**Background**

A firm rents out advertising robots to malls and exhibitions. It needs a self-driving kiosk: a screen column with a camera head that turns to visitors, on wheels. It moves through crowds, parks in tight gaps between stands and plays its customers' films.

**Goals**
- Build 40 a year, each for at most €12,000 in parts and labour.
- Drive forward at 0.8 m/s or more, move straight sideways and turn on the spot.
- Climb ramps of 1 in 12, and hold there with the power off.
- Keep every driven wheel on the floor where one stands 10 mm high or low.
- Run 7 hours on a charge at an average of 130 W.
- Let one person change the battery in five minutes.
- Turn the head at least 50 degrees each way.

**Constraints**
- Pass a doorway 800 mm clear. Depth at most 800 mm, height at most 1,800 mm, mass at most 80 kg.
- Carry the firm's stock 28 inch monitor upright: 366 x 660 x 34 mm, VESA 100 mount.
- The firm's chargers suit batteries of 25.6 V nominal.
- Indoor use up to 35 °C, with spilt drinks, open stair heads and children about.
- Go backward at no more than 0.3 m/s, the ISO 3691-4 figure for travel without person detection, and stop on touching someone.
- Have an emergency stop button to ISO 13850.
- The maker is a small metal and plastics workshop with two fitters. Moulds and fixtures may cost €10,000 in all. It keeps bar in inch sizes, and sheet of 1.9, 3.04 and 4.76 mm.

# The design

**What the floor asks of the drive**

1. *Loads.* I first allowed 60 kg. The pieces add up to about 69 kg, so I size with that: 677 N. A 1 in 12 ramp takes 677 x sin 4.76° = 56 N, speeding up at 1 m/s² takes 69 N and rolling about 20 N: 145 N in all.

2. *Four mecanum wheels.* Two driven wheels with castors cost less but can't go sideways. Four steered wheels can, but need eight motors, which the price won't bear. Bought 128 mm mecanum wheels need four.

3. *Motors.* Each wheel needs 145 x 0.064 / 4 = 2.3 N m. An 80 W motor with a 20:1 gearbox gives 4 N m rated and 8 peak. The peak covers speeding up on a ramp, where the front wheels carry little and the rear ones need up to 4.6 N m each. At 150 rpm the robot does 1.0 m/s.

4. *Wheel bearings.* The gearbox shaft is 19 mm long and the wheel's hub 60, so the gearbox can't carry the wheel. A 15 mm stub shaft runs in two 6002 bearings in an aluminium block. The worst case is all the weight on one axle, 340 N a wheel, with the contact 27 mm outside the wheel's middle and 125 N of side thrust. The outer bearing then takes (340 x 93.5 + 125 x 64) / 18 = 2.2 kN, against a static rating of about 2.8 kN.

5. *A rocking rear axle.* Four wheels on a stiff plate would leave one in the air. The rear pair hangs on a steel beam that swings 3 degrees each way on a 16 mm pin. That allows 552 x tan 3° = 29 mm between its wheels. Rubber buffers steady the column.

6. *Brakes.* Each motor has a spring-applied brake. Together the four hold 4 x 0.14 x 20 / 0.064 = 175 N, and 175 / √2 = 124 N where it stands diagonally, against 56 N on the ramp.

**Keeping a tall column upright**

7. *Wheelbase.* The wheels stand 230 mm apart, so both of a side share one fender. A longer wheelbase would stand better; this is my main trade-off. The centre of mass is 394 mm high and 34 behind the middle.

8. *Catchers.* Backward, the robot starts to tip at 677 x 0.081 / 1.352 = 41 N at the shoulder. Two castors, 12 mm off the floor, catch it after 5 degrees. Forward it starts at 75 N, and two steel skids behind the bumper land at 20.5 degrees, before the balance point at 24.3. The drivers keep acceleration under 1 m/s²; 2.0 would lift the front wheels on the level.

9. *Battery.* The need is 7 x 130 = 910 Wh. A 25.6 V, 40 Ah lithium iron phosphate pack holds 1,024 Wh, and 922 down to the 10 % at which the robot parks. It lies low behind the column and slides out backward off a plug-in dock. Only a cover with two screws comes off.

**Frame and skin for forty a year**

10. *Frame.* A 4.76 mm steel base plate carries the running gear, and six spacers carry an aluminium deck above the battery. Two 30 x 30 extrusions and two cross members form the column. A welded frame would need a fixture and straightening; this one is sawn, tapped and bolted.

11. *Skin.* Injection moulds would exceed the tooling money many times over, and laminating by hand takes too many hours. I vacuum form four large pieces in 3 mm ABS. This asks for walls that slope 0.025 along the pull, and for blended creases. Head, collar and console are small and undercut, so they are sintered in nylon without moulds.

12. *Fixing a skin that varies.* Formed sheet never comes out quite alike. Mounting blocks are screwed loosely to the frame through 7 mm holes, pushed out to the skin, cemented there and tightened. The frame is the jig.

**A head that turns, with a cable through it**

13. A hollow spindle runs in two 50 x 65 x 7 bearings. A 0.6 N m gear motor drives it at 6:1: about 3.2 N m after losses, and 60 rpm / 6 = 60 degrees a second. Speeding up a head of about 0.03 kg m² in 0.2 s takes under 0.2 N m. A slipring would cost more than the twist of one camera cable in a 25 mm bore. A pin in a curved slot stops the head past 60 degrees.

**Moving among people**

14. *Sensing.* A lidar looks forward through a slot, six sonars cover the near field, and eight sensors watch the floor for stairs. A safety-rated scanner would take a large share of the price, so there is none. Above 0.3 m/s among people it needs one all the same, wired to the safety relay; whether one fits the slot, drawn for a lidar 42 mm high, is to be checked.

15. *Going backward.* Three foam bumpers, 100 mm deep with 70 of travel, cover the back between the fenders. From 0.3 m/s I estimate a stop in 57 mm.

16. *Stopping.* Two stop buttons in series, key switch, charge relay and controller all open a two-channel safety relay. It cuts drive torque and sets the brakes. One button sits on a console on the upper back. With that alone, a visitor at the screen would have to reach round the column, so the other sits on the front of the right shoulder. Both are pressed downward, so that the hand doesn't rock the robot; the front one stands 150 mm to the side and 66 ahead of the middle, which is inside the wheels. A notch in the shoulder plate, open to the front, lets its plug in with the shell.

17. *Cables and heat.* Motor leads rise through grommets in plate and deck. Most leads to the electronics are tied to two loom bars behind it, with slack at rocker and neck and loops to the skins. Two fans at half their free flow move 64 m³/h, which 130 W warms by 6 K.

**Making**
- ABS skins: formed, routed, painted. Forming moulds suit 40 sets a year.
- Brackets, trays and plates: laser cut and bent from the three stock sheets.
- Beam, lugs and packers: sawn from inch bar and drilled. Bearing blocks: milled, with both seats in one bore.
- Shafts, spacers and neck: turned; the bearing seats on the stub shafts are ground.
- Wheels, motors, brakes, battery, display and sensors: bought.

**Assembly and service**
1. Build the four wheel drives on the bench.
2. Fit spacers, skids, battery tray, tail and castors to the base plate, then the front drives. Put the lugs on the rocker's pin before bolting them up. Add the lidar and the battery's dock before the deck covers them.
3. Build the column on the deck, and screw the deck to the spacers.
4. Add display, electronics, neck, collar and head; tie the harness.
5. Set the base covers and front shell on shims and cement their blocks. Plug in and close the rear shell.
6. Slide in the battery, and test the stop circuit.

For service the rear shell comes off with eight screws and gives access to the electronics.

**Check against the brief**
- *Cost and tooling:* not costed; parts, hours and moulds have to be priced against the €12,000 and €10,000 before release. Formed skins, stock metal, bought wheels and the unrated lidar serve them; the rated scanner may break the price.
- *Volume, 40 a year:* the processes suit it; fitting hours to be tested.
- *Size:* met as drawn, 674 wide and 693 deep over the bumpers against 800, 1,600 high against 1,800. To be checked with the changes under weak spots: 674 + 2 x 12 = 698 wide without side edges, and 2 x 240 + 2 x 77 of fender + 100 of bumper = 734 deep without the nose's. That leaves the nose 66 mm of edge, less than the 100 at the back, so its stopping distance has to be worked out.
- *Mass:* met as drawn, about 69 kg, though over my first allowance. A 50 Ah battery leaves 80 - 69 - 2.4 = 8.6 kg for scanner, edges and a longer chassis.
- *Forward, sideways, turning:* met by the drive, 1.0 m/s forward; among people only 0.3 m/s until the rated scanner is in, which misses the 0.8, and sideways only what the side edges, not in the model yet, can stop.
- *Ramp:* force and holding met. Not shown at its foot, where the castors clear the floor by only 0.5 mm, which the tyres' squash can use up: their height and place have to be worked out anew with the wheelbase, then tested. Going up, 1.2 m/s² would lift the front wheels.
- *Uneven floor:* travel met, 29 mm. How evenly the buffers leave the wheels loaded, and how far the column sways on them, is to be tested.
- *Seven hours:* met with a new battery, 922 / 130 = 7.1 h. Ageing will use up that margin. It needs 50 Ah, which at 80 % health still gives 0.8 x 0.9 x 1,280 / 130 = 7.1 h, for 2.4 kg more. The present bay is full, so it has to grow along with the wheelbase.
- *Battery change:* to be tested; two screws and 9.6 kg, or 12 kg with 50 Ah.
- *Head:* met, 60 degrees each way.
- *Monitor and charger:* monitor met, 366 x 660 x 34 mm on a VESA 100 mount; charger met in voltage, 25.6 V. The charge relay also needs a pilot on the plug's third pole; whether the firm's chargers have one is to be asked, or the relay's circuit has to change.
- *35 °C and spills:* to be tested. A foam kerb on the deck's rim keeps drinks out at the nose. The 1.2 mm seam across the shoulder is open above the electronics, and needs a seal or gutter.
- *Children:* not shown. The wheels lie open in their arches, so guards against trapped fingers have to be designed, and a child's pull on ledge or shoulder worked out.
- *Stairs:* to be tested. I estimate a stop in 0.45 m down a ramp; the front sensors look over 0.5 m ahead.
- *Backward travel:* the drivers are to keep to 0.3 m/s; whether they overshoot it, down a ramp too, is to be tested. The stop on touch is missed at the fenders, which have no bumper; within the bumpers it is to be tested.
- *Emergency stop:* one button at the back and one in reach of a visitor at the screen; the circuit's performance level, at least c by ISO 13850, is to be calculated, and the circuit to be tested.

Weak spots: with its wheels blocked, the robot just survives a slow push of 88 N at the shoulder, 13 % of its weight. It would fail a 20 % push test, and sideways too: with the rocker at its stop and the rollers touching at their inner ends, it tips at (276 - 27 - 394 x tan 3°) / 1,352 = 17 %. Moving the wheels alone would leave the edges too little of the 800 mm. So the shoulder has to come down to 1.2 m, each axle to stand at least 0.2 x 1.2 = 0.24 m from the centre of mass, and each wheel 240 + 27 + 21 - 276 = 12 mm further out. Whether chest sensors, console, front stop button and fans still fit is to be checked, and the push itself to be tested. Nose, flanks and fenders have no contact edge, and nothing that guards them is safety-rated. All three need edges wired like the rear bumpers; a doorway leaves (800 - 698) / 2 = 51 mm a side for edge and play together, so sideways travel must slow to what they can stop.

I haven't drawn any of this into the model that follows. I hold back its release for the column's height, wheelbase, track, scanner, edges, battery bay, castors, wheel guards and shoulder seam.

design.py (build123d, millimetres) builds the pieces and their assembly, and ends with product, the parts list, where each made piece names the folder of its shop programs. Its other words: bodies: what moves as one, the first standing still; joins: how the copies of a body hold; joints: a tree, each at 0 in the pose drawn; stops: copies that meet at the end of a range; couples: gears, screws, belts and cables; rolls: how it runs on the floor; cables: drawn only; order: each copy with the way it comes from, and how far; show: about six seconds of the product at work; along: threaded on before the wire is fixed; bends: pressed aside as the other moves; yearly: how many are made in a year; spec: the ratings, loads, sizes and flows of such a product; drives: what moves each axis. Part 1 of 4:

FILE: design.py
"""Advertising kiosk robot: a screen column with a turning camera head, on four mecanum wheels."""

import functools
import math

from build123d import *


# ---------------------------------------------------------------- sizes of the skin
WALL = 3  # of all shells and covers
DRAFT = 0.025  # slope of the walls along the forming pull
SEAM = 1.2  # gap between two shells
GLUE = 0.1  # bond line
SKIRT_Z, WAIST_Z, SHOULDER_Z, HEAD_Z = 72, 292, 1352, 1401
SIDE_X, SEAM_Y = 255, 32  # the column's flanks, and the seam between its shells
NOSE_X, NOSE_Y, BACK_X, BACK_Y = 97, -274, 175, 196
CORNER, CREASE, HOLLOW, STEP_Y, FLANK_END_Y = (217, -181), (229, -110), (233, -60), -6, 100  # the flank in plan, from front to back
BACK_LEAN = 2.3
FORM_PAST = 20  # a formed shell runs so far past its trim line

SCREEN_LEAN, SCREEN_FOOT = 7, (-153, 424)  # y and z where the screen's face meets the ledge
SCREEN_Z, SCREEN_OPENING, OPENING_R = 752, (346, 640), 5
LEDGE_Z, PANEL_Y, PANEL_OPENING = 353, -201, (156, 80)
CHEST_Y, CHEST_Z, CHEST_WINDOW, CHEST_EYE_X, CHEST_EYE_D = -132, 1292, (45, 30), -140, 17
CHEST_BEVEL, CHEST_LEAN, CHEST_EYE_RIM_Y, CHEST_EYE_TURN = 1.8, 7, -126, 12  # the bevelled rims of both openings lie square to the chest
CAP_Y, CAP_Z, CAP_X, CAP_R, CAP_FLARE = 22, 1272, 270, 52, 20
SIDE_SCREW_Y, SIDE_SCREW_Z, SIDE_SLOT = 45, (328, 600, 890, 1160), (16, 5)
VOICE_Y, VOICE_SLOT_Z, VOICE_SLOT, VOICE_HOLES_Z, VOICE_HOLE_D = 8, 899, (24, 5), (878, 869, 860, 851), 4.5
KEY_Z, SWITCH_HOLE_D = 355, 22.5  # IEC 60947-5-1 panel hole, 22.3 to 22.7
CONSOLE_Z, FAN_X, FAN_Z, INLET_Z = 1240, 90, 1070, 400
CONSOLE_SIZE, CONSOLE_CHIN, CONSOLE_SLOT, CONSOLE_SLOT_Z = (130, 70, 90), 35, (84, 26), -62  # it carries the stop button
CONSOLE_BUTTONS, CONSOLE_SCREWS = {"stop": (-24, 38), "release": (30, 38)}, [(x, z) for x in (-57, 57) for z in (-14, -76)]
FRONT_STOP_AT, FRONT_STOP_NOTCH = (150, -66), (150, -85, 28, 70)  # the second stop button, and the shoulder plate's notch for its plug
SERVICE_Z, SERVICE_WINDOW = 332, (212, 44)  # for main switch, charging socket and rear sonars
VENT_SLOT, VENT_PITCH, VENT_COUNT = (58, 7), 11, 6

BUMPER_Z, BUMPER = 149, ((130, -284), (224, -184))
SLOT_X, SLOT_Z = 209, (157.5, 228)
SONAR_DROP, SONAR_HOLE_D, SONAR_DISH, SIDE_SONAR = 23, 20, 2, (74, 196)
HATCH_X, FLOOR_PORT_Z = 107, 216  # the battery's opening, and the holes that the rear floor sensors look through
FENDER_X, FENDER_LEAN, FENDER_COVE, FENDER_BEVEL, VALLEY_Z = 337, 0.085, 13, (9, 4), 88
ARCH = ((77, SKIRT_Z - FORM_PAST), (72, 112), (34, 157))  # half of a fender's arch: from the axle, height
ARCH_OPENING_R, ARCH_OPENING_Z = 65, 81

NECK_Y, COLLAR_Y, COLLAR_R, COLLAR_TOP_R, COLLAR_PLAY = -22, -15, 108, 85, 0.8
DUST_LIP_R, DUST_LIP_H = 72, 6
HEAD_SEAM_Y = -15
CROWN_Z = HEAD_Z + 163  # each half's crown is printed apart and bonded on flush
CROWN_SEAT_APEX, CROWN_SEAT_DEEP = 140, 4  # below that seam; the crown's seat is a funnel that meets the wall square
SILL_T, THROAT_R = 2, DUST_LIP_R + 5  # the head's floor round the dust lip
# z, half width, front y, back y, squareness of the face in plan
HELMET = [(1390, 78, -88, 54, 0.41), (1414, 93, -134, 75, 0.52), (1452, 115, -144, 112, 0.5), (1500, 121, -150, 134, 0.45), (1535, 119, -155, 134, 0.47),
          (1561, 104, -131, 123, 0.43), (1574, 85, -112, 110, 0.43), (1585, 72, -110, 93, 0.48), (1598, 42, -64, 54, 0.45), (1600, 10, -26, -4, 0.41)]
HELMET_BLENDS = [30, 30, 30, 5, 30, 4, 4, 30]  # crisp at the brow, and at the foot and the lip of the crest
EAR_Y, EAR_Z, EAR_X, EAR_BOSS_R, EAR_R, EAR_T = -17, 1497, 126, 42, 34, 4
VISOR_Y, VISOR_Z, VISOR_R, VISOR_TILT, VISOR_T = -132, 1468, 118, 7, 3
VISOR_OPENING, VISOR_FULL, VISOR_LAP = (166, 100), 4, 4
VISOR_SEAT_BACK = 60  # its seat and rebate begin so far ahead of its axis
LENS_Z, LENS_RING_D, LENS_D = 1475, 68, 57
LINER_Y, LINER_T, LINER_R, LINER_HOLE_D = -75, 2, 32, 71  # the black recess behind the visor

# ---------------------------------------------------------------- sizes of the running gear
WHEEL_R, WHEEL_W, TRACK, WHEELBASE = 64, 70, 552, 230
ROLLERS, ROLLER_R, ROLLER_L, ROLLER_AXLE_D = 8, 14, 76, 5
RIM_R, WHEEL_DISH = 58, (36, 30, 7)  # the side plates, and their sunk middle: radius at its mouth, at its floor, depth
AXLE_Y = WHEELBASE / 2

THIN, THICK, PLATE = 1.9, 3.04, 4.76  # stock sheet
BEND_R = {THIN: 2, THICK: 4, PLATE: 5}
CLEAR = {3: 3.4, 4: 4.5, 5: 5.5, 6: 6.6, 8: 8.4}
PITCH = {3: 0.5, 4: 0.7, 5: 0.8, 6: 1, 8: 1.25}
LEAD_IN = 0.5
INSERT_D, INSERT_L, CLINCH_D = 5, 6, 5.4  # for M4 heat-set inserts and clinch nuts

# wheel drive, along the axle from the gearbox's face
BLOCK, BLOCK_L, BLOCK_X, BLOCK_LIP, BLOCK_LIP_D = 63.5, 54, 180, 2, 27
BLOCK_SCREW_X, BLOCK_SCREW_Z, BLOCK_THREAD = 22, (9, 45), 14
BEARING = (15, 32, 9)  # 6002
BEARING_GAP, BEARING_SPACER_D, BEARING_SPACER_BORE = 9, 19.05, 15.1
OUTER_BEARING_Z = BLOCK_L - BLOCK_LIP - BEARING[2]
INNER_BEARING_Z = OUTER_BEARING_Z - BEARING_GAP - BEARING[2]
BORE_CLIP = (33.7, 1.3, 1.2)  # DIN 472 32: groove, its width, ring
WHEEL_Z, HUB_L = TRACK / 2 - BLOCK_X, 60
HUB_END = WHEEL_Z - WHEEL_W / 2 + HUB_L
SLEEVE_D, SLEEVE_Z, SLEEVE_FLOOR, SLEEVE_SLOT_END = 20, 4, 21, 20
SEAT_D, WHEEL_SEAT_D = 15.006, 14.98  # k5 for the bearings, f7 for the wheel
HOUSING_D = 32.01  # H7: the outer rings stand still, and slide in by hand
OUTER_SPACER = (31.9, 28, BEARING_GAP - 0.1)
WHEEL_WASHER = (25, 3)
WHEEL_KEY, WHEEL_KEY_Z, KEYWAY_DEEP = (25, 5), 90, 3  # DIN 6885 A 5 x 5 x 25
GEARBOX_D, GEARBOX_L, GEARBOX_PCD, GEARBOX_SHAFT, GEARBOX_KEY, RATIO = 57, 52, 47, (12, 19), 4, 20
MOTOR_L, ROTOR_D, JUNCTION_R, BRAKE_D, BRAKE_L, BRAKE_PCD, ENCODER_L = 56, 6, 45, 46, 25, 40, 14
BRAKE_Z = -GEARBOX_L - MOTOR_L

# chassis
PACKER_T, BEAM_T, PIVOT_BLOCK, LUG_W, LUG_H, LUG_L = 19.05, 9.525, 38.1, 12.7, 57.15, 60  # stock bar
BLOCK_TOP = WHEEL_R + BLOCK / 2
PLATE_Z = BLOCK_TOP + PACKER_T
PLATE_TOP = PLATE_Z + PLATE
PIVOT_Z, PIVOT_D, PIVOT_PLAY, ROCK, ROCK_STOP_X = BLOCK_TOP - PIVOT_BLOCK / 2, 16, 0.04, 3, 180
BUSH, BUSH_OVERSIZE = (18, 17, 24, 1), 0.05  # seat, length, flange, its thickness
LUG_Y = BLOCK / 2 + BUSH[3] + 0.15 + LUG_W / 2
PIN_HEAD, PIN_CLIP = (22, 3), (15.2, 1.1, 1)  # DIN 471 16: groove, its width, ring
PIN_GRIP = 2 * LUG_Y + LUG_W + 0.2
PIN_FLAT, PIN_FLATS_Z, PIN_SET_SCREW = (6.35, 1), (-LUG_W / 2, -LUG_W / 2 - 2 * LUG_Y), (5, 8)
LUG_SCREW_X, LUG_THREAD, PIVOT_SCREW, BUFFER_X, BUFFER = 20, 16, (13, 20), 70, (25, 10)
# The battery lies behind the column, where it balances the screen and the nose.
BATTERY, BATTERY_Y, BATTERY_PLAY, BATTERY_RIM, RUNNER = (200, 230, 158), 185, 1, 24, (24, 6)
DOCK, DOCK_Z, DOCK_SCREW_X, DOCK_PITCH = (90, 26, 16), 70, 38, 14
STRAP_W, STRAP_TIP, STRAP_WALL, STRAP_FOOT, STRAP_SCREW = 100, 88, 115.5, 143, (132, 30)  # tip, wall and foot from the battery's middle
PAD, PAD_T, PAD_X, PAD_SQUEEZE = (20, 70), 5, 100, 1.6
BATTERY_Z, STRAP_H = PLATE_TOP + THIN, BATTERY[2] + PAD_T - PAD_SQUEEZE
TAIL_X, TAIL_Y, TAIL_Z, TAIL_FOOT_Y = 104, BATTERY_Y + BATTERY[1] / 2 + PAD_T - PAD_SQUEEZE, 50, 209  # the tail bracket
WING_X, WING_W, WING_Z, WING_ROOT = (112, 232), 31, 62, 30  # its two wings behind the base covers
PLATE_TAIL_Y, LID_Y, COVER_SCREW, COVER_PAD_X = TAIL_Y - 6, 176, (80, 100), 75
CASTOR_X, CASTOR_Y, CASTOR_D, CASTOR_H, CASTOR_PLATE, CASTOR_HOLES = 62, 251, 75, 100, (77, 67, 2.5), (61.5, 51.5)
EDGE, EDGE_Z, EDGE_SCREW_X, EDGE_LINK_X, EDGE_HOLE_D, CORNER_EDGE_L, CORNER_SCREW_X = (200, 40, 100), 70, 55, 90, 16, 120, 45
SKID_X, SKID_W, SKID_Y, SKID_Z, SKID_FOOT_Y, SKID_SCREW, PLATE_NOSE_Y = 98, 40, -284.5, 59, -248, (11, -257), -271  # the tips stand 13 under the skirt
SPACER_L, SPACER_D, SPACER_THREAD = 167, 15.875, 15
DECK_Z = PLATE_TOP + SPACER_L
DECK_TOP = DECK_Z + PLATE
RISER_X, RISER_Y, GROMMET_D, TRUNK_Y, TRUNK_D = 60, {-1: -AXLE_Y - JUNCTION_R, 1: -45}, 20, -92, 40  # cable ways through plate and deck
TAIL_RISER = (135, 155)
SERVICE_Y, SERVICE_SIZE, SERVICE_SCREW = 189, (230, 34, 70), (57, 165)
SERVICE_X = {"left rear sonar": -85, "socket": -30, "switch": 30, "right rear sonar": 85}
STANDOFF_L, STANDOFF_D, HOOD_Y, HOOD_X, HOOD_H, HOOD_BEND_X, SHELF_T = 35, 7.1, -178, 210, 90, 195, 3
HOOD_Z = PLATE_TOP + STANDOFF_L
LIDAR_Y, LIDAR_D, LIDAR_H, LIDAR_PCD, LIDAR_WELL_D = -232, 70, 42, 56, 88
SONAR_D, SONAR_SINK, SONAR_BRACKET_Y, SONAR_SCREW, EYE_D, BARREL_L = 18, 0.5, (-268, -256), (10, 22), 16, 55
FLOOR_TILT, FLOOR_BACK, FLOOR_KNEE, FLOOR_ARM, FLOOR_PROUD, FLOOR_SCREW, FLOOR_SENSOR_L = 25, {-1: 35, 1: 45}, 27, 20, 14, (10, -14), 35
FLANK_TILT, FLANK_AT = 17, (170, 38)  # the floor sensors that look sideways
FIXING = (12, 8, 24, 16)  # shell block: from its screw to the wall, to its back, width, length
FLOAT_D, BLOCK_WASHER, CUSHION, CUSHION_GAP = 7, (12, 1), (14, 2), 1.6  # the hole lets a block move 1.5 each way under its screw's captive washer
BLOCK_SCREW_L = {"Cover block screw": 12, "Tab block screw": 8}
KEEPER_X, KEEPER_Y, PEG_D, PEG_L, SEAL_T, SEAL_INSET = 62, -244, 12, 42, 6, (0.7, 14)
LAP_L, LAP_X, LAP_Y = 210, 248, (14, 42, 46)

# column
PROFILE, SLOT_OPEN, SLOT_WIDE, SLOT_LIP, SLOT_DEEP, SLOT_BEVEL, CORE_D, CORE_THREAD = 30, 8.2, 16.5, 2.1, 9, 3.7, 6.8, 20  # 30 x 30, slot 8
PILLAR_X, PILLAR_Y, PILLAR_L, CROSS_Z = 205, 15, 1021, (560, 940)
FRAME_FRONT, FRAME_BACK, FRAME_IN = PILLAR_Y - PROFILE / 2, PILLAR_Y + PROFILE / 2, PILLAR_X - PROFILE / 2
SHOULDER_PLATE_Z = DECK_TOP + PILLAR_L
SHOULDER_TOP = SHOULDER_PLATE_Z + PLATE
GUSSET, GUSSET_FOOT, GUSSET_SCREW, GUSSET_SCREW_Z = (170, 170), 36, (24, 65), (60, 150)
PILLAR_WASHER = (24, 2)  # ISO 7093 M8; it bridges the groove
TAB_H, TAB_L, TAB_STEP, TAB_SCREW_Z = 48, 27, 16, 13
DISPLAY, PICTURE, COVER_GLASS, GASKET_T, GASKET_GAP = (366, 660, 34), (336, 620), (362, 656, 3), 3, 2
DISPLAY_BACK = -WALL - GASKET_GAP - COVER_GLASS[2] - DISPLAY[2]
VESA, WEB_X, BRACKET_SCREW_X = 100, 69, 92  # VESA MIS-D 100
TRAY, TRAY_SCREW_X = (360, 410), 167
# windows that save weight high up and ahead of the front axle: x, y, length, width
TRAY_WINDOWS = [(65, 95, 150, 100), (22, -70, 70, 170), (118, -70, 70, 170), (-110, 135, 110, 64), (-110, -45, 80, 60), (-105, -125, 80, 40)]
SHOULDER_WINDOWS, NOSE_WINDOWS = [(-142, 0, 60, 80), (142, 20, 60, 40), (0, 68, 150, 30)], [(0, -206, 250, 52), (0, -107, 260, 66)]
LOOM_X, LOOM_H, LOOM_W, TIE_PITCH, TIE_HOLES, TIE = 152, 75, 20, 10, 29, (2.5, 1)
LOOM_Y = FRAME_BACK + THICK + LOOM_H
PANEL_RIM, PANEL_DEEP, PANEL_SCREW = 7, 12, (78, 40)
SENSOR_Y, SENSOR_SCREW_X, SENSOR_SCREW_Y, CROWD_SCREW_X, CHEST_EYE_Y = -100, (-120, 40), -82, 22, -126
SPEAKER_Z, SPEAKER_EAR = 850, 42
FAN, FAN_PITCH = (80, 25), 71.5
BOARD, BOARD_T, BOARD_CORNER, BOARD_LIFT = (200, 160), 1.6, 3, 10

# neck
NECK_BEARING, NECK_GAP, NECK_D, NECK_LIP, NECK_LIP_D, NECK_PCD = (50, 65, 7), 10, 88, 2, 61, 77  # 6810
NECK_SEAT_D = 64.98  # N7
CLAMP_GAP = 0.3  # under the spindle, so that the gear's screws squeeze the inner rings
NECK_H = 2 * NECK_BEARING[2] + NECK_GAP + NECK_LIP
SPINDLE_D, SPINDLE_BORE, SPINDLE_NECK_D, SPINDLE_FLANGE, SPINDLE_PCD, RACE_D = 49.99, 25, 56, (88, 8), 38, 54
RING_D, RING_Z, RING_T, READER_GAP, READER_SCREW = 72, 36, 8, 0.5, (-38, 11)
DOWEL, DOWEL_PRESS, DOWEL_PLAY, DOWEL_DEEP = (4, 10), 0.02, 0.02, 7  # ISO 2338; the motor's boss has the same play
DOWEL_SLOT = (6, 4.05)  # the far dowel's, along the line of the two
SPINDLE_TOP = HEAD_Z + 3
MODULE, GEAR_TEETH, PINION_TEETH, GEAR_W, BACKLASH = 1, 120, 20, 6, 0.08
GEAR_Z = SHOULDER_PLATE_Z - 13
PAN_MOTOR_X = MODULE * (GEAR_TEETH + PINION_TEETH) / 2
PAN_MOTOR, PAN_SHAFT, PAN_BOSS_D, PAN_PCD, PINION_HUB = (28, 71), (6, 16, 5.5), 16, 22, (15, 6.5)
PAN, STOP_PIN, STOP_R = 60, (6, 16), 52
CAMERA_SCREW, FRAME_SCREWS = 19, [(-24, 26), (24, 26), (0, 37)]

# ---------------------------------------------------------------- modelling helpers
UP = (Align.CENTER, Align.CENTER, Align.MIN)
DOWN = (Align.CENTER, Align.CENTER, Align.MAX)
SIDES = (-1, 1)
X, Y, Z = Vector(1, 0, 0), Vector(0, 1, 0), Vector(0, 0, 1)


def at(point, way=Z, across=None):
    """The place at point whose z runs along way and whose x runs along across."""
    return Plane(point, across or (Y if abs(Vector(way).X) > 0.7 else X), way).location


def corners(x, y):
    return [(i * x, j * y) for i in SIDES for j in SIDES]


def on_circle(r, count, start=0):
    return [(r * math.cos(math.radians(start + 360 * k / count)), r * math.sin(math.radians(start + 360 * k / count))) for k in range(count)]


def both_sides(half):
    return [(-x, *rest) for x, *rest in half[::-1]] + list(half)


def shifted(line, by):
    """The open polyline, moved to its right."""
    points = [Vector(p) for p in line]
    normals = [(b - a).normalized().cross(Z) for a, b in zip(points, points[1:])]
    moved = [p + (m + n) * (by / (1 + m.dot(n))) for p, m, n in zip(points, [normals[0], *normals], [*normals, normals[-1]])]
    return [(p.X, p.Y) for p in moved]


def eased(line, blends):
    """The polyline with a point before and after each corner, where its blend begins and ends."""
    out = [line[0]]
    for a, b, c, blend in zip(line, line[1:], line[2:], blends):
        before, after = blend if isinstance(blend, tuple) else (blend, blend)
        out += [b + (a - b) * min(before / (a - b).length, 0.48), b, b + (c - b) * min(after / (c - b).length, 0.48)]
    return out + [line[-1]]


def sculpted(rows, across, along, inset=0):
    """A solid lofted through open sections, with every crease blended: across gives the blends within a section, along those from one section to the next.
    The first and last sections lie flat, and all sections end in one plane. With inset it is the room under a wall of that thickness."""
    sections = [eased([Vector(p) for p in row], across) for row in rows]
    cage = [list(row) for row in zip(*(eased(column, along) for column in zip(*sections)))]
    high, wide = len(cage), len(cage[0])

    def sunk(i, j):
        ways = [cage[i][k + 1] - cage[i][k] for k in (j - 1, j) if 0 <= k < wide - 1]
        rises = [cage[k + 1][j] - cage[k][j] for k in (i - 1, i) if 0 <= k < high - 1]
        normals = [way.cross(rise).normalized() for way in ways for rise in rises]
        mean = sum(normals, Vector()).normalized()
        return cage[i][j] - mean * inset * (2 - sum(n.dot(mean) for n in normals) / len(normals))

    net = [[sunk(i, j) for j in range(wide)] for i in range(high)]
    back = (cage[0][-1] - cage[0][0]).cross(cage[-1][0] - cage[0][0]).normalized()
    for i in (0, -1):
        square = (cage[i][wide // 2] - cage[i][0]).cross(cage[i][-1] - cage[i][0]).normalized()
        net[i] = [p - square * (p - net[i][wide // 2]).dot(square) for p in net[i]]
    for row in net:
        for end, run in ((0, row[0] - row[1]), (-1, row[-1] - row[-2])):
            row[end] -= run * ((row[end] - cage[0][0]).dot(back) / run.dot(back))

    def spans(count):
        return [span for k in range(0, count - 1, 3) for span in (slice(k, k + 2), slice(k + 1, k + 4))][:-1]

    def rim(line):
        return [Edge.make_bezier(*line[span]) for span in spans(len(line))]

    sills = [Edge.make_line(row[0], row[-1]) for row in (net[0], net[-1])]
    flanks = [Face.make_bezier_surface([row[v] for row in net[u]]) for u in spans(high) for v in spans(wide)]
    ends = [Face(Wire([*rim(row), sill])) for row, sill in zip((net[0], net[-1]), sills)]
    return Solid(Shell([*flanks, *ends, Face(Wire([*rim([row[0] for row in net]), *rim([row[-1] for row in net]), *sills]))]))


def mirrored_blends(blends):
    return [b[::-1] if isinstance(b, tuple) else b for b in blends[::-1]] + list(blends)


def ring_of(points):
    return Wire([Edge.make_spline(points, periodic=True, parameters=list(range(len(points) + 1)))])


def oval(a, b, full, count=32):
    """Points round an oval of half axes a and b; full is 2 for an ellipse and more for squarer corners."""
    return [(a * c / (abs(c) ** full + abs(s) ** full) ** (1 / full), b * s / (abs(c) ** full + abs(s) ** full) ** (1 / full)) for c, s in on_circle(1, count)]


# ---------------------------------------------------------------- the skin's bodies
def flank_x(y):
    return SIDE_X - abs(y - SEAM_Y) * DRAFT


def screen_y(z):
    return SCREEN_FOOT[0] + (z - SCREEN_FOOT[1]) * math.tan(math.radians(SCREEN_LEAN))


def ledge_z(y):
    return LEDGE_Z + (y - NOSE_Y) * (SCREEN_FOOT[1] - LEDGE_Z) / (SCREEN_FOOT[0] - NOSE_Y)


def back_y(z):
    return BACK_Y - (z - WAIST_Z) * math.tan(math.radians(BACK_LEAN))


def level(z, points):
    return [(*p, z)[:3] for p in points]


def shoulder(points, way):
    return [(x, y, SHOULDER_Z + way * (y - SEAM_Y) * DRAFT) for x, y in points]


def skirt_out(z):
    return (WAIST_Z - z) * DRAFT


FRONT_FLANK = [(flank_x(STEP_Y), STEP_Y), (SIDE_X + FORM_PAST * DRAFT, SEAM_Y + FORM_PAST)]


def screen_row(z, rail_x, crease, rise=0):
    """A section beside the screen: floor, rail, sweeping crease and flank."""
    y, y_rail = screen_y(z), screen_y(z + rise) - 10
    return [*level(z, [(60, y), (120, y), (178, y)]), *level(z + rise, [(188, y_rail), (rail_x, y_rail + 1), crease, (HOLLOW[0], max(HOLLOW[1], crease[1] + 14)), *FRONT_FLANK])]


def chest_row(points):
    return [*points, (230, -52), (HOLLOW[0], -38), *FRONT_FLANK]


def facet_y(x):
    return NOSE_Y + (x - NOSE_X) * (CORNER[1] - NOSE_Y) / (CORNER[0] - NOSE_X)


NOSE = [(60, NOSE_Y), (NOSE_X, NOSE_Y), (122, facet_y(122)), (152, facet_y(152))]
FRONT_ROWS = [
    level(WAIST_Z - FORM_PAST, [*NOSE, CORNER, CREASE, HOLLOW, *FRONT_FLANK]),
    [*[(x, y, ledge_z(y) + rise) for (x, y), rise in zip(NOSE, (0, 0, 0, 4))], *level(412, [CORNER, CREASE, HOLLOW, *FRONT_FLANK])],
    screen_row(SCREEN_FOOT[1], 213, (229, -106), rise=14),
    screen_row(920, 205, (230, -52)),
    screen_row(1112, 203, (230, -52)),
    level(1192, chest_row([(60, -106), (120, -104), (161, -99), (179, -100), (196, -99)])),
    level(1250, chest_row([(60, -138), (130, -134), (177, -121), (197, -92), (216, -90)])),
    shoulder(chest_row([(60, -125), (130, -121), (180, -111), (197, -89), (220, -88)]), 1),
    shoulder([(40, -62), (85, -59), (118, -50), (134, -36), (150, -28), (162, -10), (168, 2), (182, 20), (185, SEAM_Y + FORM_PAST)], 1),
]
FRONT_ACROSS = [25, (14, 12), (10, 6), 6, 9, 8, 10, 12]
FRONT_ALONG = [(9, 16), 6, 120, (32, 40), 30, (30, 35), 27]
REAR_BLEND, FLANK_BLEND = 42, 10
REAR_FLANK = [(flank_x(FLANK_END_Y), FLANK_END_Y), (SIDE_X + FORM_PAST * DRAFT, SEAM_Y - FORM_PAST)]
REAR_ROWS = [
    level(WAIST_Z - FORM_PAST, [(BACK_X, back_y(WAIST_Z - FORM_PAST)), *REAR_FLANK]),
    shoulder([(BACK_X, back_y(SHOULDER_Z - (back_y(SHOULDER_Z) - SEAM_Y) * DRAFT)), (flank_x(FLANK_END_Y - 6), FLANK_END_Y - 6), REAR_FLANK[1]], -1),
    shoulder([(150, 70), (185, 45), (186, SEAM_Y - FORM_PAST)], -1),
]
BASE_PLAN = [(-FORM_PAST, NOSE_Y), (NOSE_X, NOSE_Y), CORNER, CREASE, HOLLOW, (SIDE_X, STEP_Y), (SIDE_X, FLANK_END_Y), (BACK_X, BACK_Y), (-FORM_PAST, BACK_Y)]
BUMPER_PLAN = [(-FORM_PAST, BUMPER[0][1]), (NOSE_X + 3, BUMPER[0][1]), *BUMPER, *BASE_PLAN[3:]]
WAIST_PLAN = [*BASE_PLAN[:2], NOSE[2], *BASE_PLAN[2:]]
BASE_ROWS = [level(z, shifted(plan, skirt_out(z))) for z, plan in ((SKIRT_Z - FORM_PAST, BUMPER_PLAN), (BUMPER_Z, BUMPER_PLAN), (BUMPER_Z + 5, WAIST_PLAN), (WAIST_Z + FORM_PAST, WAIST_PLAN))]


@functools.cache
def front_body(inset=0):
    return sculpted([both_sides(row) for row in FRONT_ROWS], mirrored_blends(FRONT_ACROSS), FRONT_ALONG, inset)


@functools.cache
def rear_body(inset=0):
    return sculpted([both_sides(row)[::-1] for row in REAR_ROWS], mirrored_blends([REAR_BLEND, (REAR_BLEND, FLANK_BLEND)]), [30], inset)


def base_wall_x(y):
    (x0, y0), (x1, y1) = next((a, b) for a, b in zip(BASE_PLAN[1:], BASE_PLAN[2:-1]) if y <= b[1] or b == BASE_PLAN[-2])
    return x0 + (x1 - x0) * (y - y0) / (y1 - y0)


def fender_body(inset):
    """Both arches of one side with the valley between them, coved into the base's wall."""
    half = [(AXLE_Y - ARCH[1][0] - 3, VALLEY_Z), *[(AXLE_Y - y, z) for y, z in ARCH[1:]], *[(AXLE_Y + y, z) for y, z in ARCH[::-1]]]
    line = both_sides(half)[::-1]

    def grown(by):
        moved = shifted(line, by)
        return [(y, ARCH[0][1] if k in (0, len(line) - 1) else z) for k, (y, z) in enumerate(moved)]

    def outer(points):
        return [(FENDER_X - (z - SKIRT_Z) * FENDER_LEAN, y, z) for y, z in points]

    roots = [base_wall_x(y) + skirt_out(z) for y, z in line]
    rows = [[(120, y * (BACK_Y - 8) / grown(FENDER_COVE)[0][0], z) for y, z in grown(FENDER_COVE)],
            [(x - FENDER_COVE + 2, y, z) for x, (y, z) in zip(roots, grown(FENDER_COVE))],
            [(x + 6, y, z) for x, (y, z) in zip(roots, line)],
            [(x - FENDER_BEVEL[0], y, z) for x, y, z in outer(line)],
            outer(grown(-FENDER_BEVEL[1])), outer(grown(-19))]
    return sculpted([row[::-1] for row in rows[::-1]], mirrored_blends([(20, 10), 30, 32, 32, 30]), [3, 3, 10, 3], inset)


@functools.cache
def base_body(inset=0):
    """The right half of the base with its fender."""
    return sculpted(BASE_ROWS, [14, 14, 9, 8, 10, 12, (FLANK_BLEND, REAR_BLEND), REAR_BLEND], [6, 4], inset).fuse(fender_body(inset), tol=0.001)


@functools.cache
def helmet(side, inset=0):
    """The head's body before (-1) or behind (1) its seam, which it overruns."""
    rows = []
    for z, wide, front, back, square in HELMET:
        y, square = (front, square) if side < 0 else (back, math.tan(math.pi / 8))
        half = [(wide * square, y), (wide, HEAD_SEAM_Y + (y - HEAD_SEAM_Y) * square), (wide, HEAD_SEAM_Y - side * 40)]
        rows.append(level(z, both_sides(half)[::-side]))
    return sculpted(rows, mirrored_blends([60, 60]), HELMET_BLENDS, inset)


SCREEN = at((0, screen_y(SCREEN_Z), SCREEN_Z), (0, -math.cos(math.radians(SCREEN_LEAN)), math.sin(math.radians(SCREEN_LEAN))))
LEDGE = at((0, PANEL_Y, ledge_z(PANEL_Y)), (0, LEDGE_Z - SCREEN_FOOT[1], SCREEN_FOOT[0] - NOSE_Y))
CHEST_RIM = Pos(0, CHEST_Y, CHEST_Z) * Rot(90 - CHEST_LEAN, 0, 0)
CHEST_EYE_RIM = Pos(CHEST_EYE_X, CHEST_EYE_RIM_Y, CHEST_Z) * Rot(0, 0, -CHEST_EYE_TURN) * Rot(90 - CHEST_LEAN, 0, 0)
KEY_WAY = Vector(CREASE[1] - CORNER[1], CORNER[0] - CREASE[0]).normalized()
KEY = at(((CORNER[0] + CREASE[0]) / 2, (CORNER[1] + CREASE[1]) / 2, KEY_Z), KEY_WAY, Z)
FRONT_STOP = at(shoulder([FRONT_STOP_AT], 1)[0], (0, -DRAFT, 1))
VISOR = Pos(0, VISOR_Y, VISOR_Z) * Rot(VISOR_TILT, 0, 0) * Pos(0, VISOR_R, 0)  # z is the axis that the visor is bent about


def on_back(x, z):
    return at((x, back_y(z), z), (0, math.cos(math.radians(BACK_LEAN)), math.sin(math.radians(BACK_LEAN))))


def on_facet(a, b, share, side):
    """A point of the base's plan, this share of the way from corner a to corner b, and the way out of the wall there."""
    x, y, _ = Vector(a) + (Vector(b) - Vector(a)) * share
    return Vector(side * x, y), Vector(side * (b[1] - a[1]), a[0] - b[0]).normalized()


FLOOR_WALLS = {(side, end): on_facet(*facet, side) for side in SIDES for end, facet in ((-1, (*BASE_PLAN[1:3], 0.32)), (1, (*BASE_PLAN[6:8], 0.6)))}


def floor_port(side):
    point, out = FLOOR_WALLS[side, 1]
    return at(point + out * skirt_out(FLOOR_PORT_Z) + Z * FLOOR_PORT_Z, out + Z * DRAFT, Z.cross(out))


def side_sonar_place(side):
    return at((side * (SIDE_X + skirt_out(SIDE_SONAR[1])), *SIDE_SONAR), (side, 0, DRAFT))


FANS = [on_back(side * FAN_X, FAN_Z) for side in SIDES]
FAN_HOLES = [fan * Pos(p) for fan in FANS for p in corners(FAN_PITCH / 2, FAN_PITCH / 2)]
VENTS = [(side * FAN_X, z + (k - (VENT_COUNT - 1) / 2) * VENT_PITCH) for side in SIDES for z in (FAN_Z, INLET_Z) for k in range(VENT_COUNT)]
SONAR_Z = (PLATE_TOP + THIN - SONAR_DROP, DECK_Z - SONAR_DROP)
NECK_OPENING_R, NECK_OPENING_DEEP = COLLAR_R + COLLAR_PLAY, 36
SONAR_FACES = [at((0, y - skirt_out(z), z), -Y) for y, z in zip((BUMPER[0][1], NOSE_Y), SONAR_Z)]
CONSOLE = on_back(0, CONSOLE_Z) * Rot(90, 0, 0)  # y points out of the shell, z up along it
CONSOLE_HOLES = [CONSOLE * at((x, 0, z), Y) for x, z in CONSOLE_SCREWS]
BACK_WINDOWS = [(on_back(0, SERVICE_Z), SERVICE_WINDOW), (CONSOLE * at((0, 0, CONSOLE_SLOT_Z), Y), CONSOLE_SLOT)]


def bore(places, d, deep):
    """Round holes that run down each place's z, and as far up."""
    with Locations(*places):
        Hole(d / 2, deep)


# ---------------------------------------------------------------- shells and covers
@functools.cache
def make_front_shell():
    with BuildPart() as shell:
        add(front_body())
        add(front_body(WALL), mode=Mode.SUBTRACT)
        with Locations((0, SEAM_Y - SEAM / 2, WAIST_Z + SEAM / 2)):
            Box(600, 400, 1200, align=(Align.CENTER, Align.MAX, Align.MIN), mode=Mode.INTERSECT)
        with BuildSketch(Plane(SCREEN).offset(4)):
            RectangleRounded(*SCREEN_OPENING, OPENING_R)
        with BuildSketch(Plane(LEDGE).offset(4)):
            RectangleRounded(*PANEL_OPENING, OPENING_R / 2)
        extrude(amount=-9, mode=Mode.SUBTRACT)
        with BuildSketch(Plane.XZ.offset(-CHEST_Y - 22)):
            with Locations((0, CHEST_Z)):
                SlotOverall(*CHEST_WINDOW)
            with Locations((CHEST_EYE_X, CHEST_Z)):
                Circle(CHEST_EYE_D / 2)
        extrude(amount=40, mode=Mode.SUBTRACT)
        for z in (-CHEST_BEVEL - 1, 2):
            with BuildSketch(Plane(CHEST_RIM).offset(z)):
                SlotOverall(*[size + 2 * (CHEST_BEVEL + z) for size in CHEST_WINDOW])
        loft(ruled=True, mode=Mode.SUBTRACT)
        with Locations(CHEST_EYE_RIM):
            Cone(CHEST_EYE_D / 2 - 2, CHEST_EYE_D / 2 + 2 * CHEST_BEVEL + 2, 2 * CHEST_BEVEL + 4, mode=Mode.SUBTRACT)
        with BuildSketch(Plane.YZ.offset(SIDE_X)):
            with Locations((VOICE_Y, VOICE_SLOT_Z)):
                SlotOverall(*VOICE_SLOT, rotation=90)
            with Locations(*[(VOICE_Y, z) for z in VOICE_HOLES_Z]):
                Circle(VOICE_HOLE_D / 2)
        extrude(amount=-8, mode=Mode.SUBTRACT)
        bore([KEY, FRONT_STOP], SWITCH_HOLE_D, 6)
        with BuildSketch(Plane.XY.offset(SHOULDER_Z)):  # a notch with straight sides, so that the shell draws off past the collar
            with Locations((0, COLLAR_Y + NECK_OPENING_R)):
                SlotCenterToCenter(2 * NECK_OPENING_R, 2 * NECK_OPENING_R, rotation=90)
        extrude(amount=NECK_OPENING_DEEP, both=True, mode=Mode.SUBTRACT)
    return shell.part


@functools.cache
def make_rear_shell():
    with BuildPart() as shell:
        add(rear_body())
        add(rear_body(WALL), mode=Mode.SUBTRACT)
        with Locations((0, SEAM_Y + SEAM / 2, WAIST_Z + SEAM / 2)):
            Box(600, 400, 1200, align=(Align.CENTER, Align.MIN, Align.MIN), mode=Mode.INTERSECT)
        with BuildSketch(Plane.YZ):
            with Locations(*[(SIDE_SCREW_Y, z) for z in SIDE_SCREW_Z]):
                SlotOverall(*SIDE_SLOT, rotation=90)
        extrude(amount=SIDE_X + 1, both=True, mode=Mode.SUBTRACT)
        with BuildSketch(Plane.XZ):  # fan outlets and air inlets
            with Locations(*VENTS):
                SlotOverall(*VENT_SLOT)
        extrude(amount=-BACK_Y, mode=Mode.SUBTRACT)
        for place, size in BACK_WINDOWS:
            with BuildSketch(Plane(place)):
                RectangleRounded(*size, OPENING_R)
        extrude(amount=6, both=True, mode=Mode.SUBTRACT)
        bore(FAN_HOLES + CONSOLE_HOLES, CLEAR[4], 6)
        bore([(0, COLLAR_Y, SHOULDER_Z)], 2 * NECK_OPENING_R, NECK_OPENING_DEEP)
    return shell.part


@functools.cache
def make_right_base_cover():
    with BuildPart() as cover:
        add(base_body())
        add(base_body(WALL), mode=Mode.SUBTRACT)
        with Locations((SEAM / 2, 0, SKIRT_Z)):
            Box(400, 700, WAIST_Z - SEAM / 2 - SKIRT_Z, align=(Align.MIN, Align.CENTER, Align.MIN), mode=Mode.INTERSECT)
        with BuildSketch(Plane.XZ.offset(-CORNER[1] - 4)):
            with Locations((0, sum(SLOT_Z) / 2)):
                RectangleRounded(2 * SLOT_X, SLOT_Z[1] - SLOT_Z[0], OPENING_R)
            with Locations(*[(0, z) for z in SONAR_Z]):
                Circle(SONAR_HOLE_D / 2)
        extrude(amount=120, mode=Mode.SUBTRACT)
        with Locations(*SONAR_FACES):
            Cone(SONAR_HOLE_D / 2 - 1, SONAR_HOLE_D / 2 + 2 * SONAR_DISH + 1, 2 * SONAR_DISH + 2, mode=Mode.SUBTRACT)
        with Locations((0, BACK_Y, SKIRT_Z - 1)):
            Box(2 * HATCH_X, 30, WAIST_Z, align=UP, mode=Mode.SUBTRACT)
        with BuildSketch(Plane.YZ.offset(FENDER_X - 20)):
            with Locations(*[(side * AXLE_Y, ARCH_OPENING_Z - ARCH_OPENING_R) for side in SIDES]):
                SlotCenterToCenter(2 * ARCH_OPENING_R, 2 * ARCH_OPENING_R, rotation=90)
        extrude(amount=30, mode=Mode.SUBTRACT)
        bore([side_sonar_place(1), floor_port(1)], SWITCH_HOLE_D, 6)
    return cover.part


def make_left_base_cover():
    with BuildPart() as cover:
        add(make_right_base_cover().mirror(Plane.YZ))
    return cover.part


@functools.cache
def make_right_shoulder_cap():
    deep = CAP_X - HOLLOW[0] + 6
    with BuildPart() as cap:
        with Locations(at((CAP_X, CAP_Y, CAP_Z), X)):
            Cone(CAP_R + deep * math.tan(math.radians(CAP_FLARE)), CAP_R, deep, align=DOWN)
        fillet(cap.edges().sort_by(Axis.X)[-1], 4)
        split(bisect_by=Plane.XZ.offset(SEAM / 2 - SEAM_Y))
        add(front_body(-2 * GLUE), mode=Mode.SUBTRACT)
    return cap.part


def make_left_shoulder_cap():
    with BuildPart() as cap:
        add(make_right_shoulder_cap().mirror(Plane.YZ))
    return cap.part


def make_console():
    """A pod on the back, on which both buttons are pressed downward, so that no push on them rocks the robot."""
    wide, deep, high = CONSOLE_SIZE
    side = [(-20, -high), (deep - CONSOLE_CHIN, -high), (deep, CONSOLE_CHIN - high), (deep, 0), (-20, 0)]

    def body(inset):
        with BuildPart() as block:
            with BuildSketch(Plane.YZ):
                Polygon(*shifted(side, -inset), align=None)
            extrude(amount=wide / 2 - inset, both=True)
            fillet(block.edges(), 9 - inset)
        return block.part

    with BuildPart() as console:
        add(body(0))
        add(body(WALL), mode=Mode.SUBTRACT)
        split(bisect_by=Plane.XZ, keep=Keep.BOTTOM)
        bosses = [at((x, 0, z), Y) for x, z in CONSOLE_SCREWS]
        with Locations(*bosses):
            Cylinder(BOSS_D / 2, 14, align=UP)
        bore(bosses, INSERT_D, 10)
        bore(CONSOLE_BUTTONS.values(), SWITCH_HOLE_D, WALL + 1)
    return console.part


def make_seam_lap():
    """It is bonded behind the front shell's edge, and its tongue leads the rear shell's edge into line."""
    start, knee, tip = LAP_Y
    with BuildPart() as lap:
        with BuildSketch():
            face = [(flank_x(y) - WALL - gap, y) for y, gap in ((start, GLUE), (SEAM_Y, GLUE), (knee, 2 * GLUE), (tip, 2))]
            Polygon(*face, (LAP_X, tip), (LAP_X, start), align=None)
        extrude(amount=LAP_L / 2, both=True)
    return lap.part


PEG_PROFILE = [(PEG_D / 2 - 3, PEG_L), (PEG_D / 2, PEG_L - 10), (PEG_D / 2, WALL + 2), (PEG_D / 2 + 2, WALL), (PEG_D, WALL), (PEG_D, 0)]


def make_nose_peg():
    return turned([(0, PEG_L), *PEG_PROFILE, (0, 0)])


COLLAR_LUGS = [(x, NECK_Y + y) for x, y in on_circle(62, 4, 45)]
LUG_T = 5


@functools.cache
def collar_body():
    top = HEAD_Z - SEAM

    def cone(inset):
        with BuildPart() as body:
            for z, y, r in ((SHOULDER_TOP, COLLAR_Y, COLLAR_R), (SHOULDER_Z, COLLAR_Y, COLLAR_R), (top, NECK_Y, COLLAR_TOP_R)):
                with BuildSketch(Plane.XY.offset(z)):
                    with Locations((0, y)):
                        Circle(r - inset)
            loft(ruled=True)
            if inset:
                split(bisect_by=Plane.XY.offset(top - inset), keep=Keep.BOTTOM)
        return body.part

    with BuildPart() as collar:
        add(cone(0))
        add(cone(WALL), mode=Mode.SUBTRACT)
        with Locations((0, NECK_Y, top - WALL)):  # dust lip
            Cylinder(DUST_LIP_R, WALL + DUST_LIP_H, align=UP)
            Cylinder(DUST_LIP_R - WALL, WALL + DUST_LIP_H, align=UP, mode=Mode.SUBTRACT)
        with BuildSketch(Plane.XY.offset(SHOULDER_TOP)):  # four lugs
            with Locations((0, NECK_Y)):
                with PolarLocations(96, 4, 45):
                    SlotOverall(82, 16)
            with Locations((0, COLLAR_Y)):
                Circle(COLLAR_R - 1, mode=Mode.INTERSECT)
        extrude(amount=LUG_T)
        bore([(*p, SHOULDER_TOP) for p in COLLAR_LUGS], CLEAR[4], LUG_T + 1)
    return collar.part


def collar_half(keep):
    with BuildPart() as half:
        add(collar_body())
        split(bisect_by=Plane.XZ.offset(-COLLAR_Y), keep=keep)  # two halves that meet flush
    return half.part


def make_front_collar():
    return collar_half(Keep.TOP)


def make_rear_collar():
    wing = SEAM_Y - SEAM / 2 - COLLAR_Y
    with BuildPart() as half:
        add(collar_half(Keep.BOTTOM))
        with BuildSketch(Plane.XY.offset(SHOULDER_Z - wing / 2 * DRAFT)):  # two wings close the corners of the front shell's notch
            with Locations((0, COLLAR_Y)):
                Rectangle(2 * (NECK_OPENING_R - SEAM), wing, align=(Align.CENTER, Align.MIN))
                Circle(COLLAR_R - 1, mode=Mode.SUBTRACT)
        extrude(amount=-WALL)
    return half.part


def visor_outline(grow, r):
    """The visor's opening, grown all round and laid on a cylinder of radius r about the visor's axis."""
    a, b = VISOR_R * math.asin(VISOR_OPENING[0] / 2 / VISOR_R), VISOR_OPENING[1] / 2
    return [(r * math.sin(s / VISOR_R), -r * math.cos(s / VISOR_R), h) for s, h in oval(a + grow, b + grow, VISOR_FULL, 48)]


def visor_prism(*rings):
    """A solid through such outlines, closed flat behind the first and before the last."""
    ends = [[(x, y, z) for x, _, z in ring] for ring, y in ((rings[0], -50), (rings[-1], -VISOR_R - 45))]
    return Solid.make_loft([ring_of(points) for points in (ends[0], *rings, ends[1])], ruled=True)


def make_visor():
    with BuildPart() as visor:
        Cylinder(VISOR_R, 2 * VISOR_OPENING[1], rotation=(0, 0, 90))
        Hole(VISOR_R - VISOR_T)
        add(visor_prism(*[visor_outline(VISOR_LAP, r) for r in (VISOR_R - VISOR_T - 2, VISOR_R + 2)]), mode=Mode.INTERSECT)
    return visor.part


def visor_drum(r):
    return Solid.make_cylinder(r, 200, Plane((0, 0, -100), Y, Z))


def make_visor_liner():
    """A cup round the lens, whose rim lies on the back of the visor."""
    def block(inset):
        with BuildPart() as body:
            with BuildSketch(Plane(VISOR * Rot(90, 0, 0))):
                RectangleRounded(VISOR_OPENING[0] + 1 - 2 * inset, VISOR_OPENING[1] + VISOR_LAP - 2 * inset, LINER_R - inset)
            extrude(amount=VISOR_R)
            split(bisect_by=Plane.XZ.offset(inset - LINER_Y))
        return body.part

    with BuildPart() as liner:
        add(block(0))
        add(block(LINER_T), mode=Mode.SUBTRACT)
        add(VISOR * visor_drum(VISOR_R - VISOR_T - GLUE), mode=Mode.INTERSECT)
        bore([at((0, LINER_Y, LENS_Z), Y)], LINER_HOLE_D, LINER_T + 1)
    return liner.part


FACE_BOSSES = both_sides([(52, 1552), (96, 1478)])
SKULL_BOSSES = [(x, z) for x in (-42, 42) for z in (1448, 1530)]
BOSS_D, WELL_FLOOR = 14, 5


def keep_side(side):
    with Locations((0, HEAD_SEAM_Y + side * SEAM / 4, HEAD_Z)):
        Box(300, 200, 250, align=(Align.CENTER, Align.MIN if side > 0 else Align.MAX, Align.MIN), mode=Mode.INTERSECT)

@functools.cache
def crown_funnel(side):
    """It parts crown and head along their seam, so that both end in a full edge and the crown centres itself."""
    seam = helmet(side).intersect(Face.make_rect(400, 400, Plane.XY.offset(CROWN_Z))).wire()
    apex = (0, HEAD_SEAM_Y, CROWN_Z - CROWN_SEAT_APEX)
    return Solid.make_loft([seam.scale(1 + rise / CROWN_SEAT_APEX, about=apex) for rise in (-CROWN_SEAT_DEEP, HELMET[-1][0] + 1 - CROWN_Z)], ruled=True)


def head_half(side, bosses):
    """The helmet's wall before (-1) or behind (1) the seam, with its ears outside and the given bosses inside."""
    ears = [at((k * EAR_X, EAR_Y, EAR_Z), k * X, Z) for k in SIDES]
    with BuildPart() as ear:
        Cone(EAR_BOSS_R + 24, EAR_BOSS_R, 36, align=DOWN)
        fillet(ear.edges().sort_by(Axis.Z)[-1], 8)
    with BuildPart() as room:
        add(helmet(side, WALL))
        with Locations(*ears):
            Cylinder(EAR_R + 2, 12, align=DOWN, mode=Mode.SUBTRACT)
        add(bosses, mode=Mode.SUBTRACT)
        split(bisect_by=Plane.XY.offset(HEAD_Z + SILL_T))
    with BuildPart() as half:
        add(helmet(side))
        with Locations(*ears):
            add(ear.part)
            Cylinder(EAR_R + 0.6, EAR_T - 1, align=DOWN, mode=Mode.SUBTRACT)
        add(room.part, mode=Mode.SUBTRACT)
        add(crown_funnel(side), mode=Mode.SUBTRACT)
        keep_side(side)
        bore([(0, NECK_Y, HEAD_Z)], 2 * THROAT_R, SILL_T + 1)
    return half.part


def crown_half(side):
    with BuildPart() as crown:
        add(helmet(side))
        add(helmet(side, WALL), mode=Mode.SUBTRACT)
        add(crown_funnel(side), mode=Mode.INTERSECT)
        keep_side(side)
    return crown.part


def make_front_crown():
    return crown_half(-1)


def make_rear_crown():
    return crown_half(1)


def head_bosses(spots, y, side):
    return [Solid.make_cylinder(BOSS_D / 2, 150, Plane((x, y, z), -x * X, side * Y)) for x, z in spots]


def make_head_front():
    face = HEAD_SEAM_Y - SEAM / 4
    drum = visor_drum(VISOR_R + GLUE)
    bevel = visor_prism(visor_outline(-1, VISOR_R - 2), visor_outline(19, VISOR_R + 24))
    with BuildPart() as seat:  # the rim that the visor is bonded to; it runs from wall to wall
        with BuildSketch(Plane.XZ.offset(VISOR_SEAT_BACK)):
            Rectangle(2 * EAR_X, VISOR_OPENING[1] + 32)
        extrude(amount=120)
        add(drum, mode=Mode.SUBTRACT)
    with BuildPart() as rebate:
        with BuildSketch(Plane.XZ.offset(VISOR_SEAT_BACK)):
            RectangleRounded(VISOR_OPENING[0] + 2 * VISOR_LAP, VISOR_OPENING[1] + 2 * VISOR_LAP + 1, 28)
        extrude(amount=100)
        add(drum, mode=Mode.INTERSECT)
    with BuildPart() as shell:
        add(head_half(-1, [VISOR * seat.part.solid(), *head_bosses(FACE_BOSSES, face + 1, -1)]))
        add(VISOR * rebate.part, mode=Mode.SUBTRACT)
        add(VISOR * bevel, mode=Mode.SUBTRACT)
        bore([at((x, face, z), Y) for x, z in FACE_BOSSES], INSERT_D, 10)
    return shell.part


def make_head_rear():
    foot = HEAD_SEAM_Y - SEAM / 4 + THICK
    with BuildPart() as shell:
        add(head_half(1, head_bosses(SKULL_BOSSES, foot, 1)))
        with Locations(*[at((x, foot + WELL_FLOOR, z), Y) for x, z in SKULL_BOSSES]):  # screw wells
            Cylinder(BOSS_D / 2 - 2.2, 140, align=UP, mode=Mode.SUBTRACT)
            Hole(CLEAR[4] / 2, WELL_FLOOR + 1)
    return shell.part


def make_ear_disc():
    with BuildPart() as disc:
        Cylinder(EAR_R, EAR_T, align=UP)
        fillet(disc.edges().sort_by(Axis.Z)[-1], 1.5)
    return disc.part


# ---------------------------------------------------------------- helpers for metal pieces
def folded(path, t):
    """The section of a sheet that lies to the left of path, with a bend at each corner."""
    other = shifted(path, -t)
    with BuildSketch() as section:
        Polygon(*path, *other[::-1], align=None)
        for a, b, c, twin in zip(path, path[1:], path[2:], other[1:]):
            left = (Vector(b) - Vector(a)).cross(Vector(c) - Vector(b)).Z > 0
            for point, outside in ((b, left), (twin, not left)):
                fillet(section.vertices().sort_by_distance(point)[0], BEND_R[t] + t * outside)
    return section.sketch


def turned(profile):
    """A body of revolution about z through (radius, z) points."""
    with BuildPart() as body:
        with BuildSketch(Plane.XZ):
            Polygon(*profile, align=None)
        revolve(axis=Axis.Z)
    return body.part


def tube(outer, inner, z0, z1, c=0.3):
    a, b = inner / 2, outer / 2
    return turned([(a, z0 + c), (a + c, z0), (b - c, z0), (b, z0 + c), (b, z1 - c), (b - c, z1), (a + c, z1), (a, z1 - c)])


def rod(d, z0, z1, mode=Mode.ADD):
    with Locations((0, 0, z0)):
        Cylinder(d / 2, z1 - z0, align=UP, mode=mode)


def tapped(places, d, deep):
    """Blind threads, each with the end of its core hole."""
    with Locations(*places):
        Cylinder(d / 2, deep, align=DOWN, mode=Mode.SUBTRACT)
        Cylinder(core_d(d) / 2, deep + 3 * PITCH[d], align=DOWN, mode=Mode.SUBTRACT)


def core_d(d):
    return math.ceil(round((d - PITCH[d]) * 10, 3)) / 10


def plate(outline, t, corner, holes):
    """A flat piece on z = 0; holes maps each diameter to its points."""
    with BuildPart() as flat:
        with BuildSketch() as sketch:
            Polygon(*outline, align=None)
            fillet(sketch.vertices(), corner)
            for d, points in holes.items():
                with Locations(*points):
                    Circle(d / 2, mode=Mode.SUBTRACT)
        extrude(amount=t, dir=Z)
    return flat.part


def windows(places, t):
    with BuildSketch() as sketch:
        for x, y, length, width in places:
            with Locations((x, y)):
                RectangleRounded(length, width, 10)
    extrude(sketch.sketch, t, mode=Mode.SUBTRACT)


def rectangle(length, width):
    return [(-length / 2, -width / 2), (length / 2, -width / 2), (length / 2, width / 2), (-length / 2, width / 2)]


def flat_xy(places):
    return [(p.position.X, p.position.Y) for p in places]


# ---------------------------------------------------------------- where things are fixed
def fixing_place(point, outward, wide_end):
    """A shell block whose wide end lies level with this point of the inner wall."""
    return at(Vector(point) - outward * (FIXING[0] + GLUE), wide_end, outward)


def cover_fixings(side, z, walls):
    return [fixing_place(point + out * (skirt_out(z) - WALL) + Z * z, out, -Z) for point, out in [*walls, (Vector(side * (HATCH_X + 14), BACK_Y), Y)]]


def floor_seat(tilt, knee):
    """Where a floor sensor sits on its bracket, which looks along its own -y."""
    return Pos(0, 0, -knee) * Rot(90 + tilt, 0, 0) * Pos(0, -FLOOR_ARM, 0)


def aimed(along, aside, reach):
    """The level way that runs mainly along, and is off by the vector aside after reach."""
    return aside / reach + along * math.sqrt(1 - (aside.length / reach) ** 2)


def floor_bracket_place(side, end):
    """The beam leaves the skin at its point of the wall, and lands in the track of this corner's wheel."""
    point, _ = FLOOR_WALLS[side, end]
    way = aimed(end * Y, X * (side * TRACK / 2 - point.X), FLOOR_PORT_Z / math.tan(math.radians(FLOOR_TILT)))
    return at(point - way * FLOOR_BACK[end] + Z * DECK_Z, Z, Z.cross(way))


def flank_bracket_place(side, end):
    """The two beams of a side cross between its wheels, and each lands in line with the axle at this end."""
    point, seat = Vector(side * FLANK_AT[0], -end * FLANK_AT[1], PLATE_Z), FLANK_SEAT.position
    way = aimed(side * X, Y * (end * AXLE_Y - point.Y), (PLATE_Z + seat.Z) / math.tan(math.radians(FLANK_TILT)) - seat.Y)
    return at(point, Z, Z.cross(way))


UPPER_FIXINGS = {side: cover_fixings(side, DECK_Z - CUSHION_GAP - FIXING[3], [(Vector(side * 50, NOSE_Y), -Y), (Vector(side * SIDE_X, 55), side * X)]) for side in SIDES}
LOWER_FIXINGS = {side: cover_fixings(side, PLATE_TOP, [(Vector(side * 37, BUMPER[0][1]), -Y), on_facet(*BUMPER, 0.5, side), (Vector(side * SIDE_X, 19), side * X)]) for side in SIDES}
FLOOR_SEAT, FLANK_SEAT = floor_seat(FLOOR_TILT, FLOOR_KNEE), floor_seat(FLANK_TILT, 0)
FLOOR_BRACKETS, FLANK_BRACKETS = ({key: place(*key) for key in FLOOR_WALLS} for place in (floor_bracket_place, flank_bracket_place))
FLOOR_SCREWS, FLANK_SCREWS = (flat_xy([bracket * Pos(p) for bracket in brackets.values() for p in both_sides([FLOOR_SCREW])]) for brackets in (FLOOR_BRACKETS, FLANK_BRACKETS))
KEEPERS = [Pos(side * KEEPER_X, KEEPER_Y, DECK_TOP) * Rot(0, 180, 0) for side in SIDES]
KEEPER_SCREWS = flat_xy([keeper * Pos(p) for keeper in KEEPERS for p in both_sides([SONAR_SCREW])])
TABS = [Pos(side * PILLAR_X, FRAME_BACK, z) * Rot(0, 90 - 90 * side, 0) for side in SIDES for z in SIDE_SCREW_Z]
TAB_FIXING = fixing_place((flank_x(FRAME_BACK) - WALL - PILLAR_X, 0, TAB_STEP), X, Y)
TAB_WALL = at((flank_x(SIDE_SCREW_Y) - WALL - PILLAR_X, SIDE_SCREW_Y - FRAME_BACK, 0), (1, DRAFT, 0), Z)
SPACERS = both_sides([(170, -160), (PILLAR_X, -30), (212, 55)])
RISERS = [*[(side * RISER_X, y) for side in SIDES for y in RISER_Y.values()], (0, RISER_Y[-1]), TAIL_RISER]
DECK_RISERS = [*RISERS, (-TAIL_RISER[0], TAIL_RISER[1])]
SKIDS = [Pos(side * SKID_X, 0, PLATE_Z) for side in SIDES]
SKID_SCREWS = flat_xy([skid * Pos(p) for skid in SKIDS for p in both_sides([SKID_SCREW])])
CASTOR_Z = PLATE_Z - THICK  # their wheels ride 12 clear of the floor
CASTORS = [Pos(side * CASTOR_X, CASTOR_Y, CASTOR_Z) * Rot(0, 0, 90) for side in SIDES]
CASTOR_BOLTS = corners(CASTOR_HOLES[0] / 2, CASTOR_HOLES[1] / 2)
CASTOR_SCREWS = flat_xy([castor * Pos(p) for castor in CASTORS for p in CASTOR_BOLTS])
COVER_SCREWS = [at((x, TAIL_Y, z), Y) for x, z in both_sides([COVER_SCREW])]
SAFETY_EDGE, EDGE_SCREWS, EDGE_PLUG_X = at((0, TAIL_Y, EDGE_Z), Y), both_sides([(EDGE_SCREW_X, 0)]), (-EDGE_LINK_X, 0, EDGE_LINK_X)
CORNER_EDGES = [at((side * sum(WING_X) / 2, TAIL_FOOT_Y + THICK, WING_Z + EDGE[1] / 2), Y, side * X) for side in SIDES]
CORNER_SCREWS = both_sides([(CORNER_SCREW_X, 0)])
HOOD_FEET = both_sides([(70, -248), (150, -203)])
BLOCK_SCREWS = [(side * (BLOCK_X + z), y) for side in SIDES for z in BLOCK_SCREW_Z for y in (-BLOCK_SCREW_X, BLOCK_SCREW_X)]
LUG_SCREWS = [(x, AXLE_Y + y) for x, y in corners(LUG_SCREW_X, LUG_Y)]
STRAP_SCREWS = both_sides([(STRAP_SCREW[1], BATTERY_Y - STRAP_SCREW[0])])
SONAR_SCREWS = [[(side * SONAR_SCREW[0], y + SONAR_SCREW[1]) for side in SIDES] for y in SONAR_BRACKET_Y]
GUSSET_SCREWS = [(x, PILLAR_Y + y) for x, y in corners(FRAME_IN - GUSSET_SCREW[0], GUSSET_SCREW[1])]
PILLARS = [(side * PILLAR_X, PILLAR_Y) for side in SIDES]
NECK = Pos(0, NECK_Y, SHOULDER_TOP)
NECK_GROMMETS = [(-86, NECK_Y), (74, 14)]
READER_SCREWS = [(READER_SCREW[0], side * READER_SCREW[1]) for side in SIDES]
NECK_DOWELS = on_circle(NECK_PCD / 2, 2)
TRAY_PLACE = at((0, FRAME_BACK, (CROSS_Z[0] + CROSS_Z[1]) / 2), Y, -X)
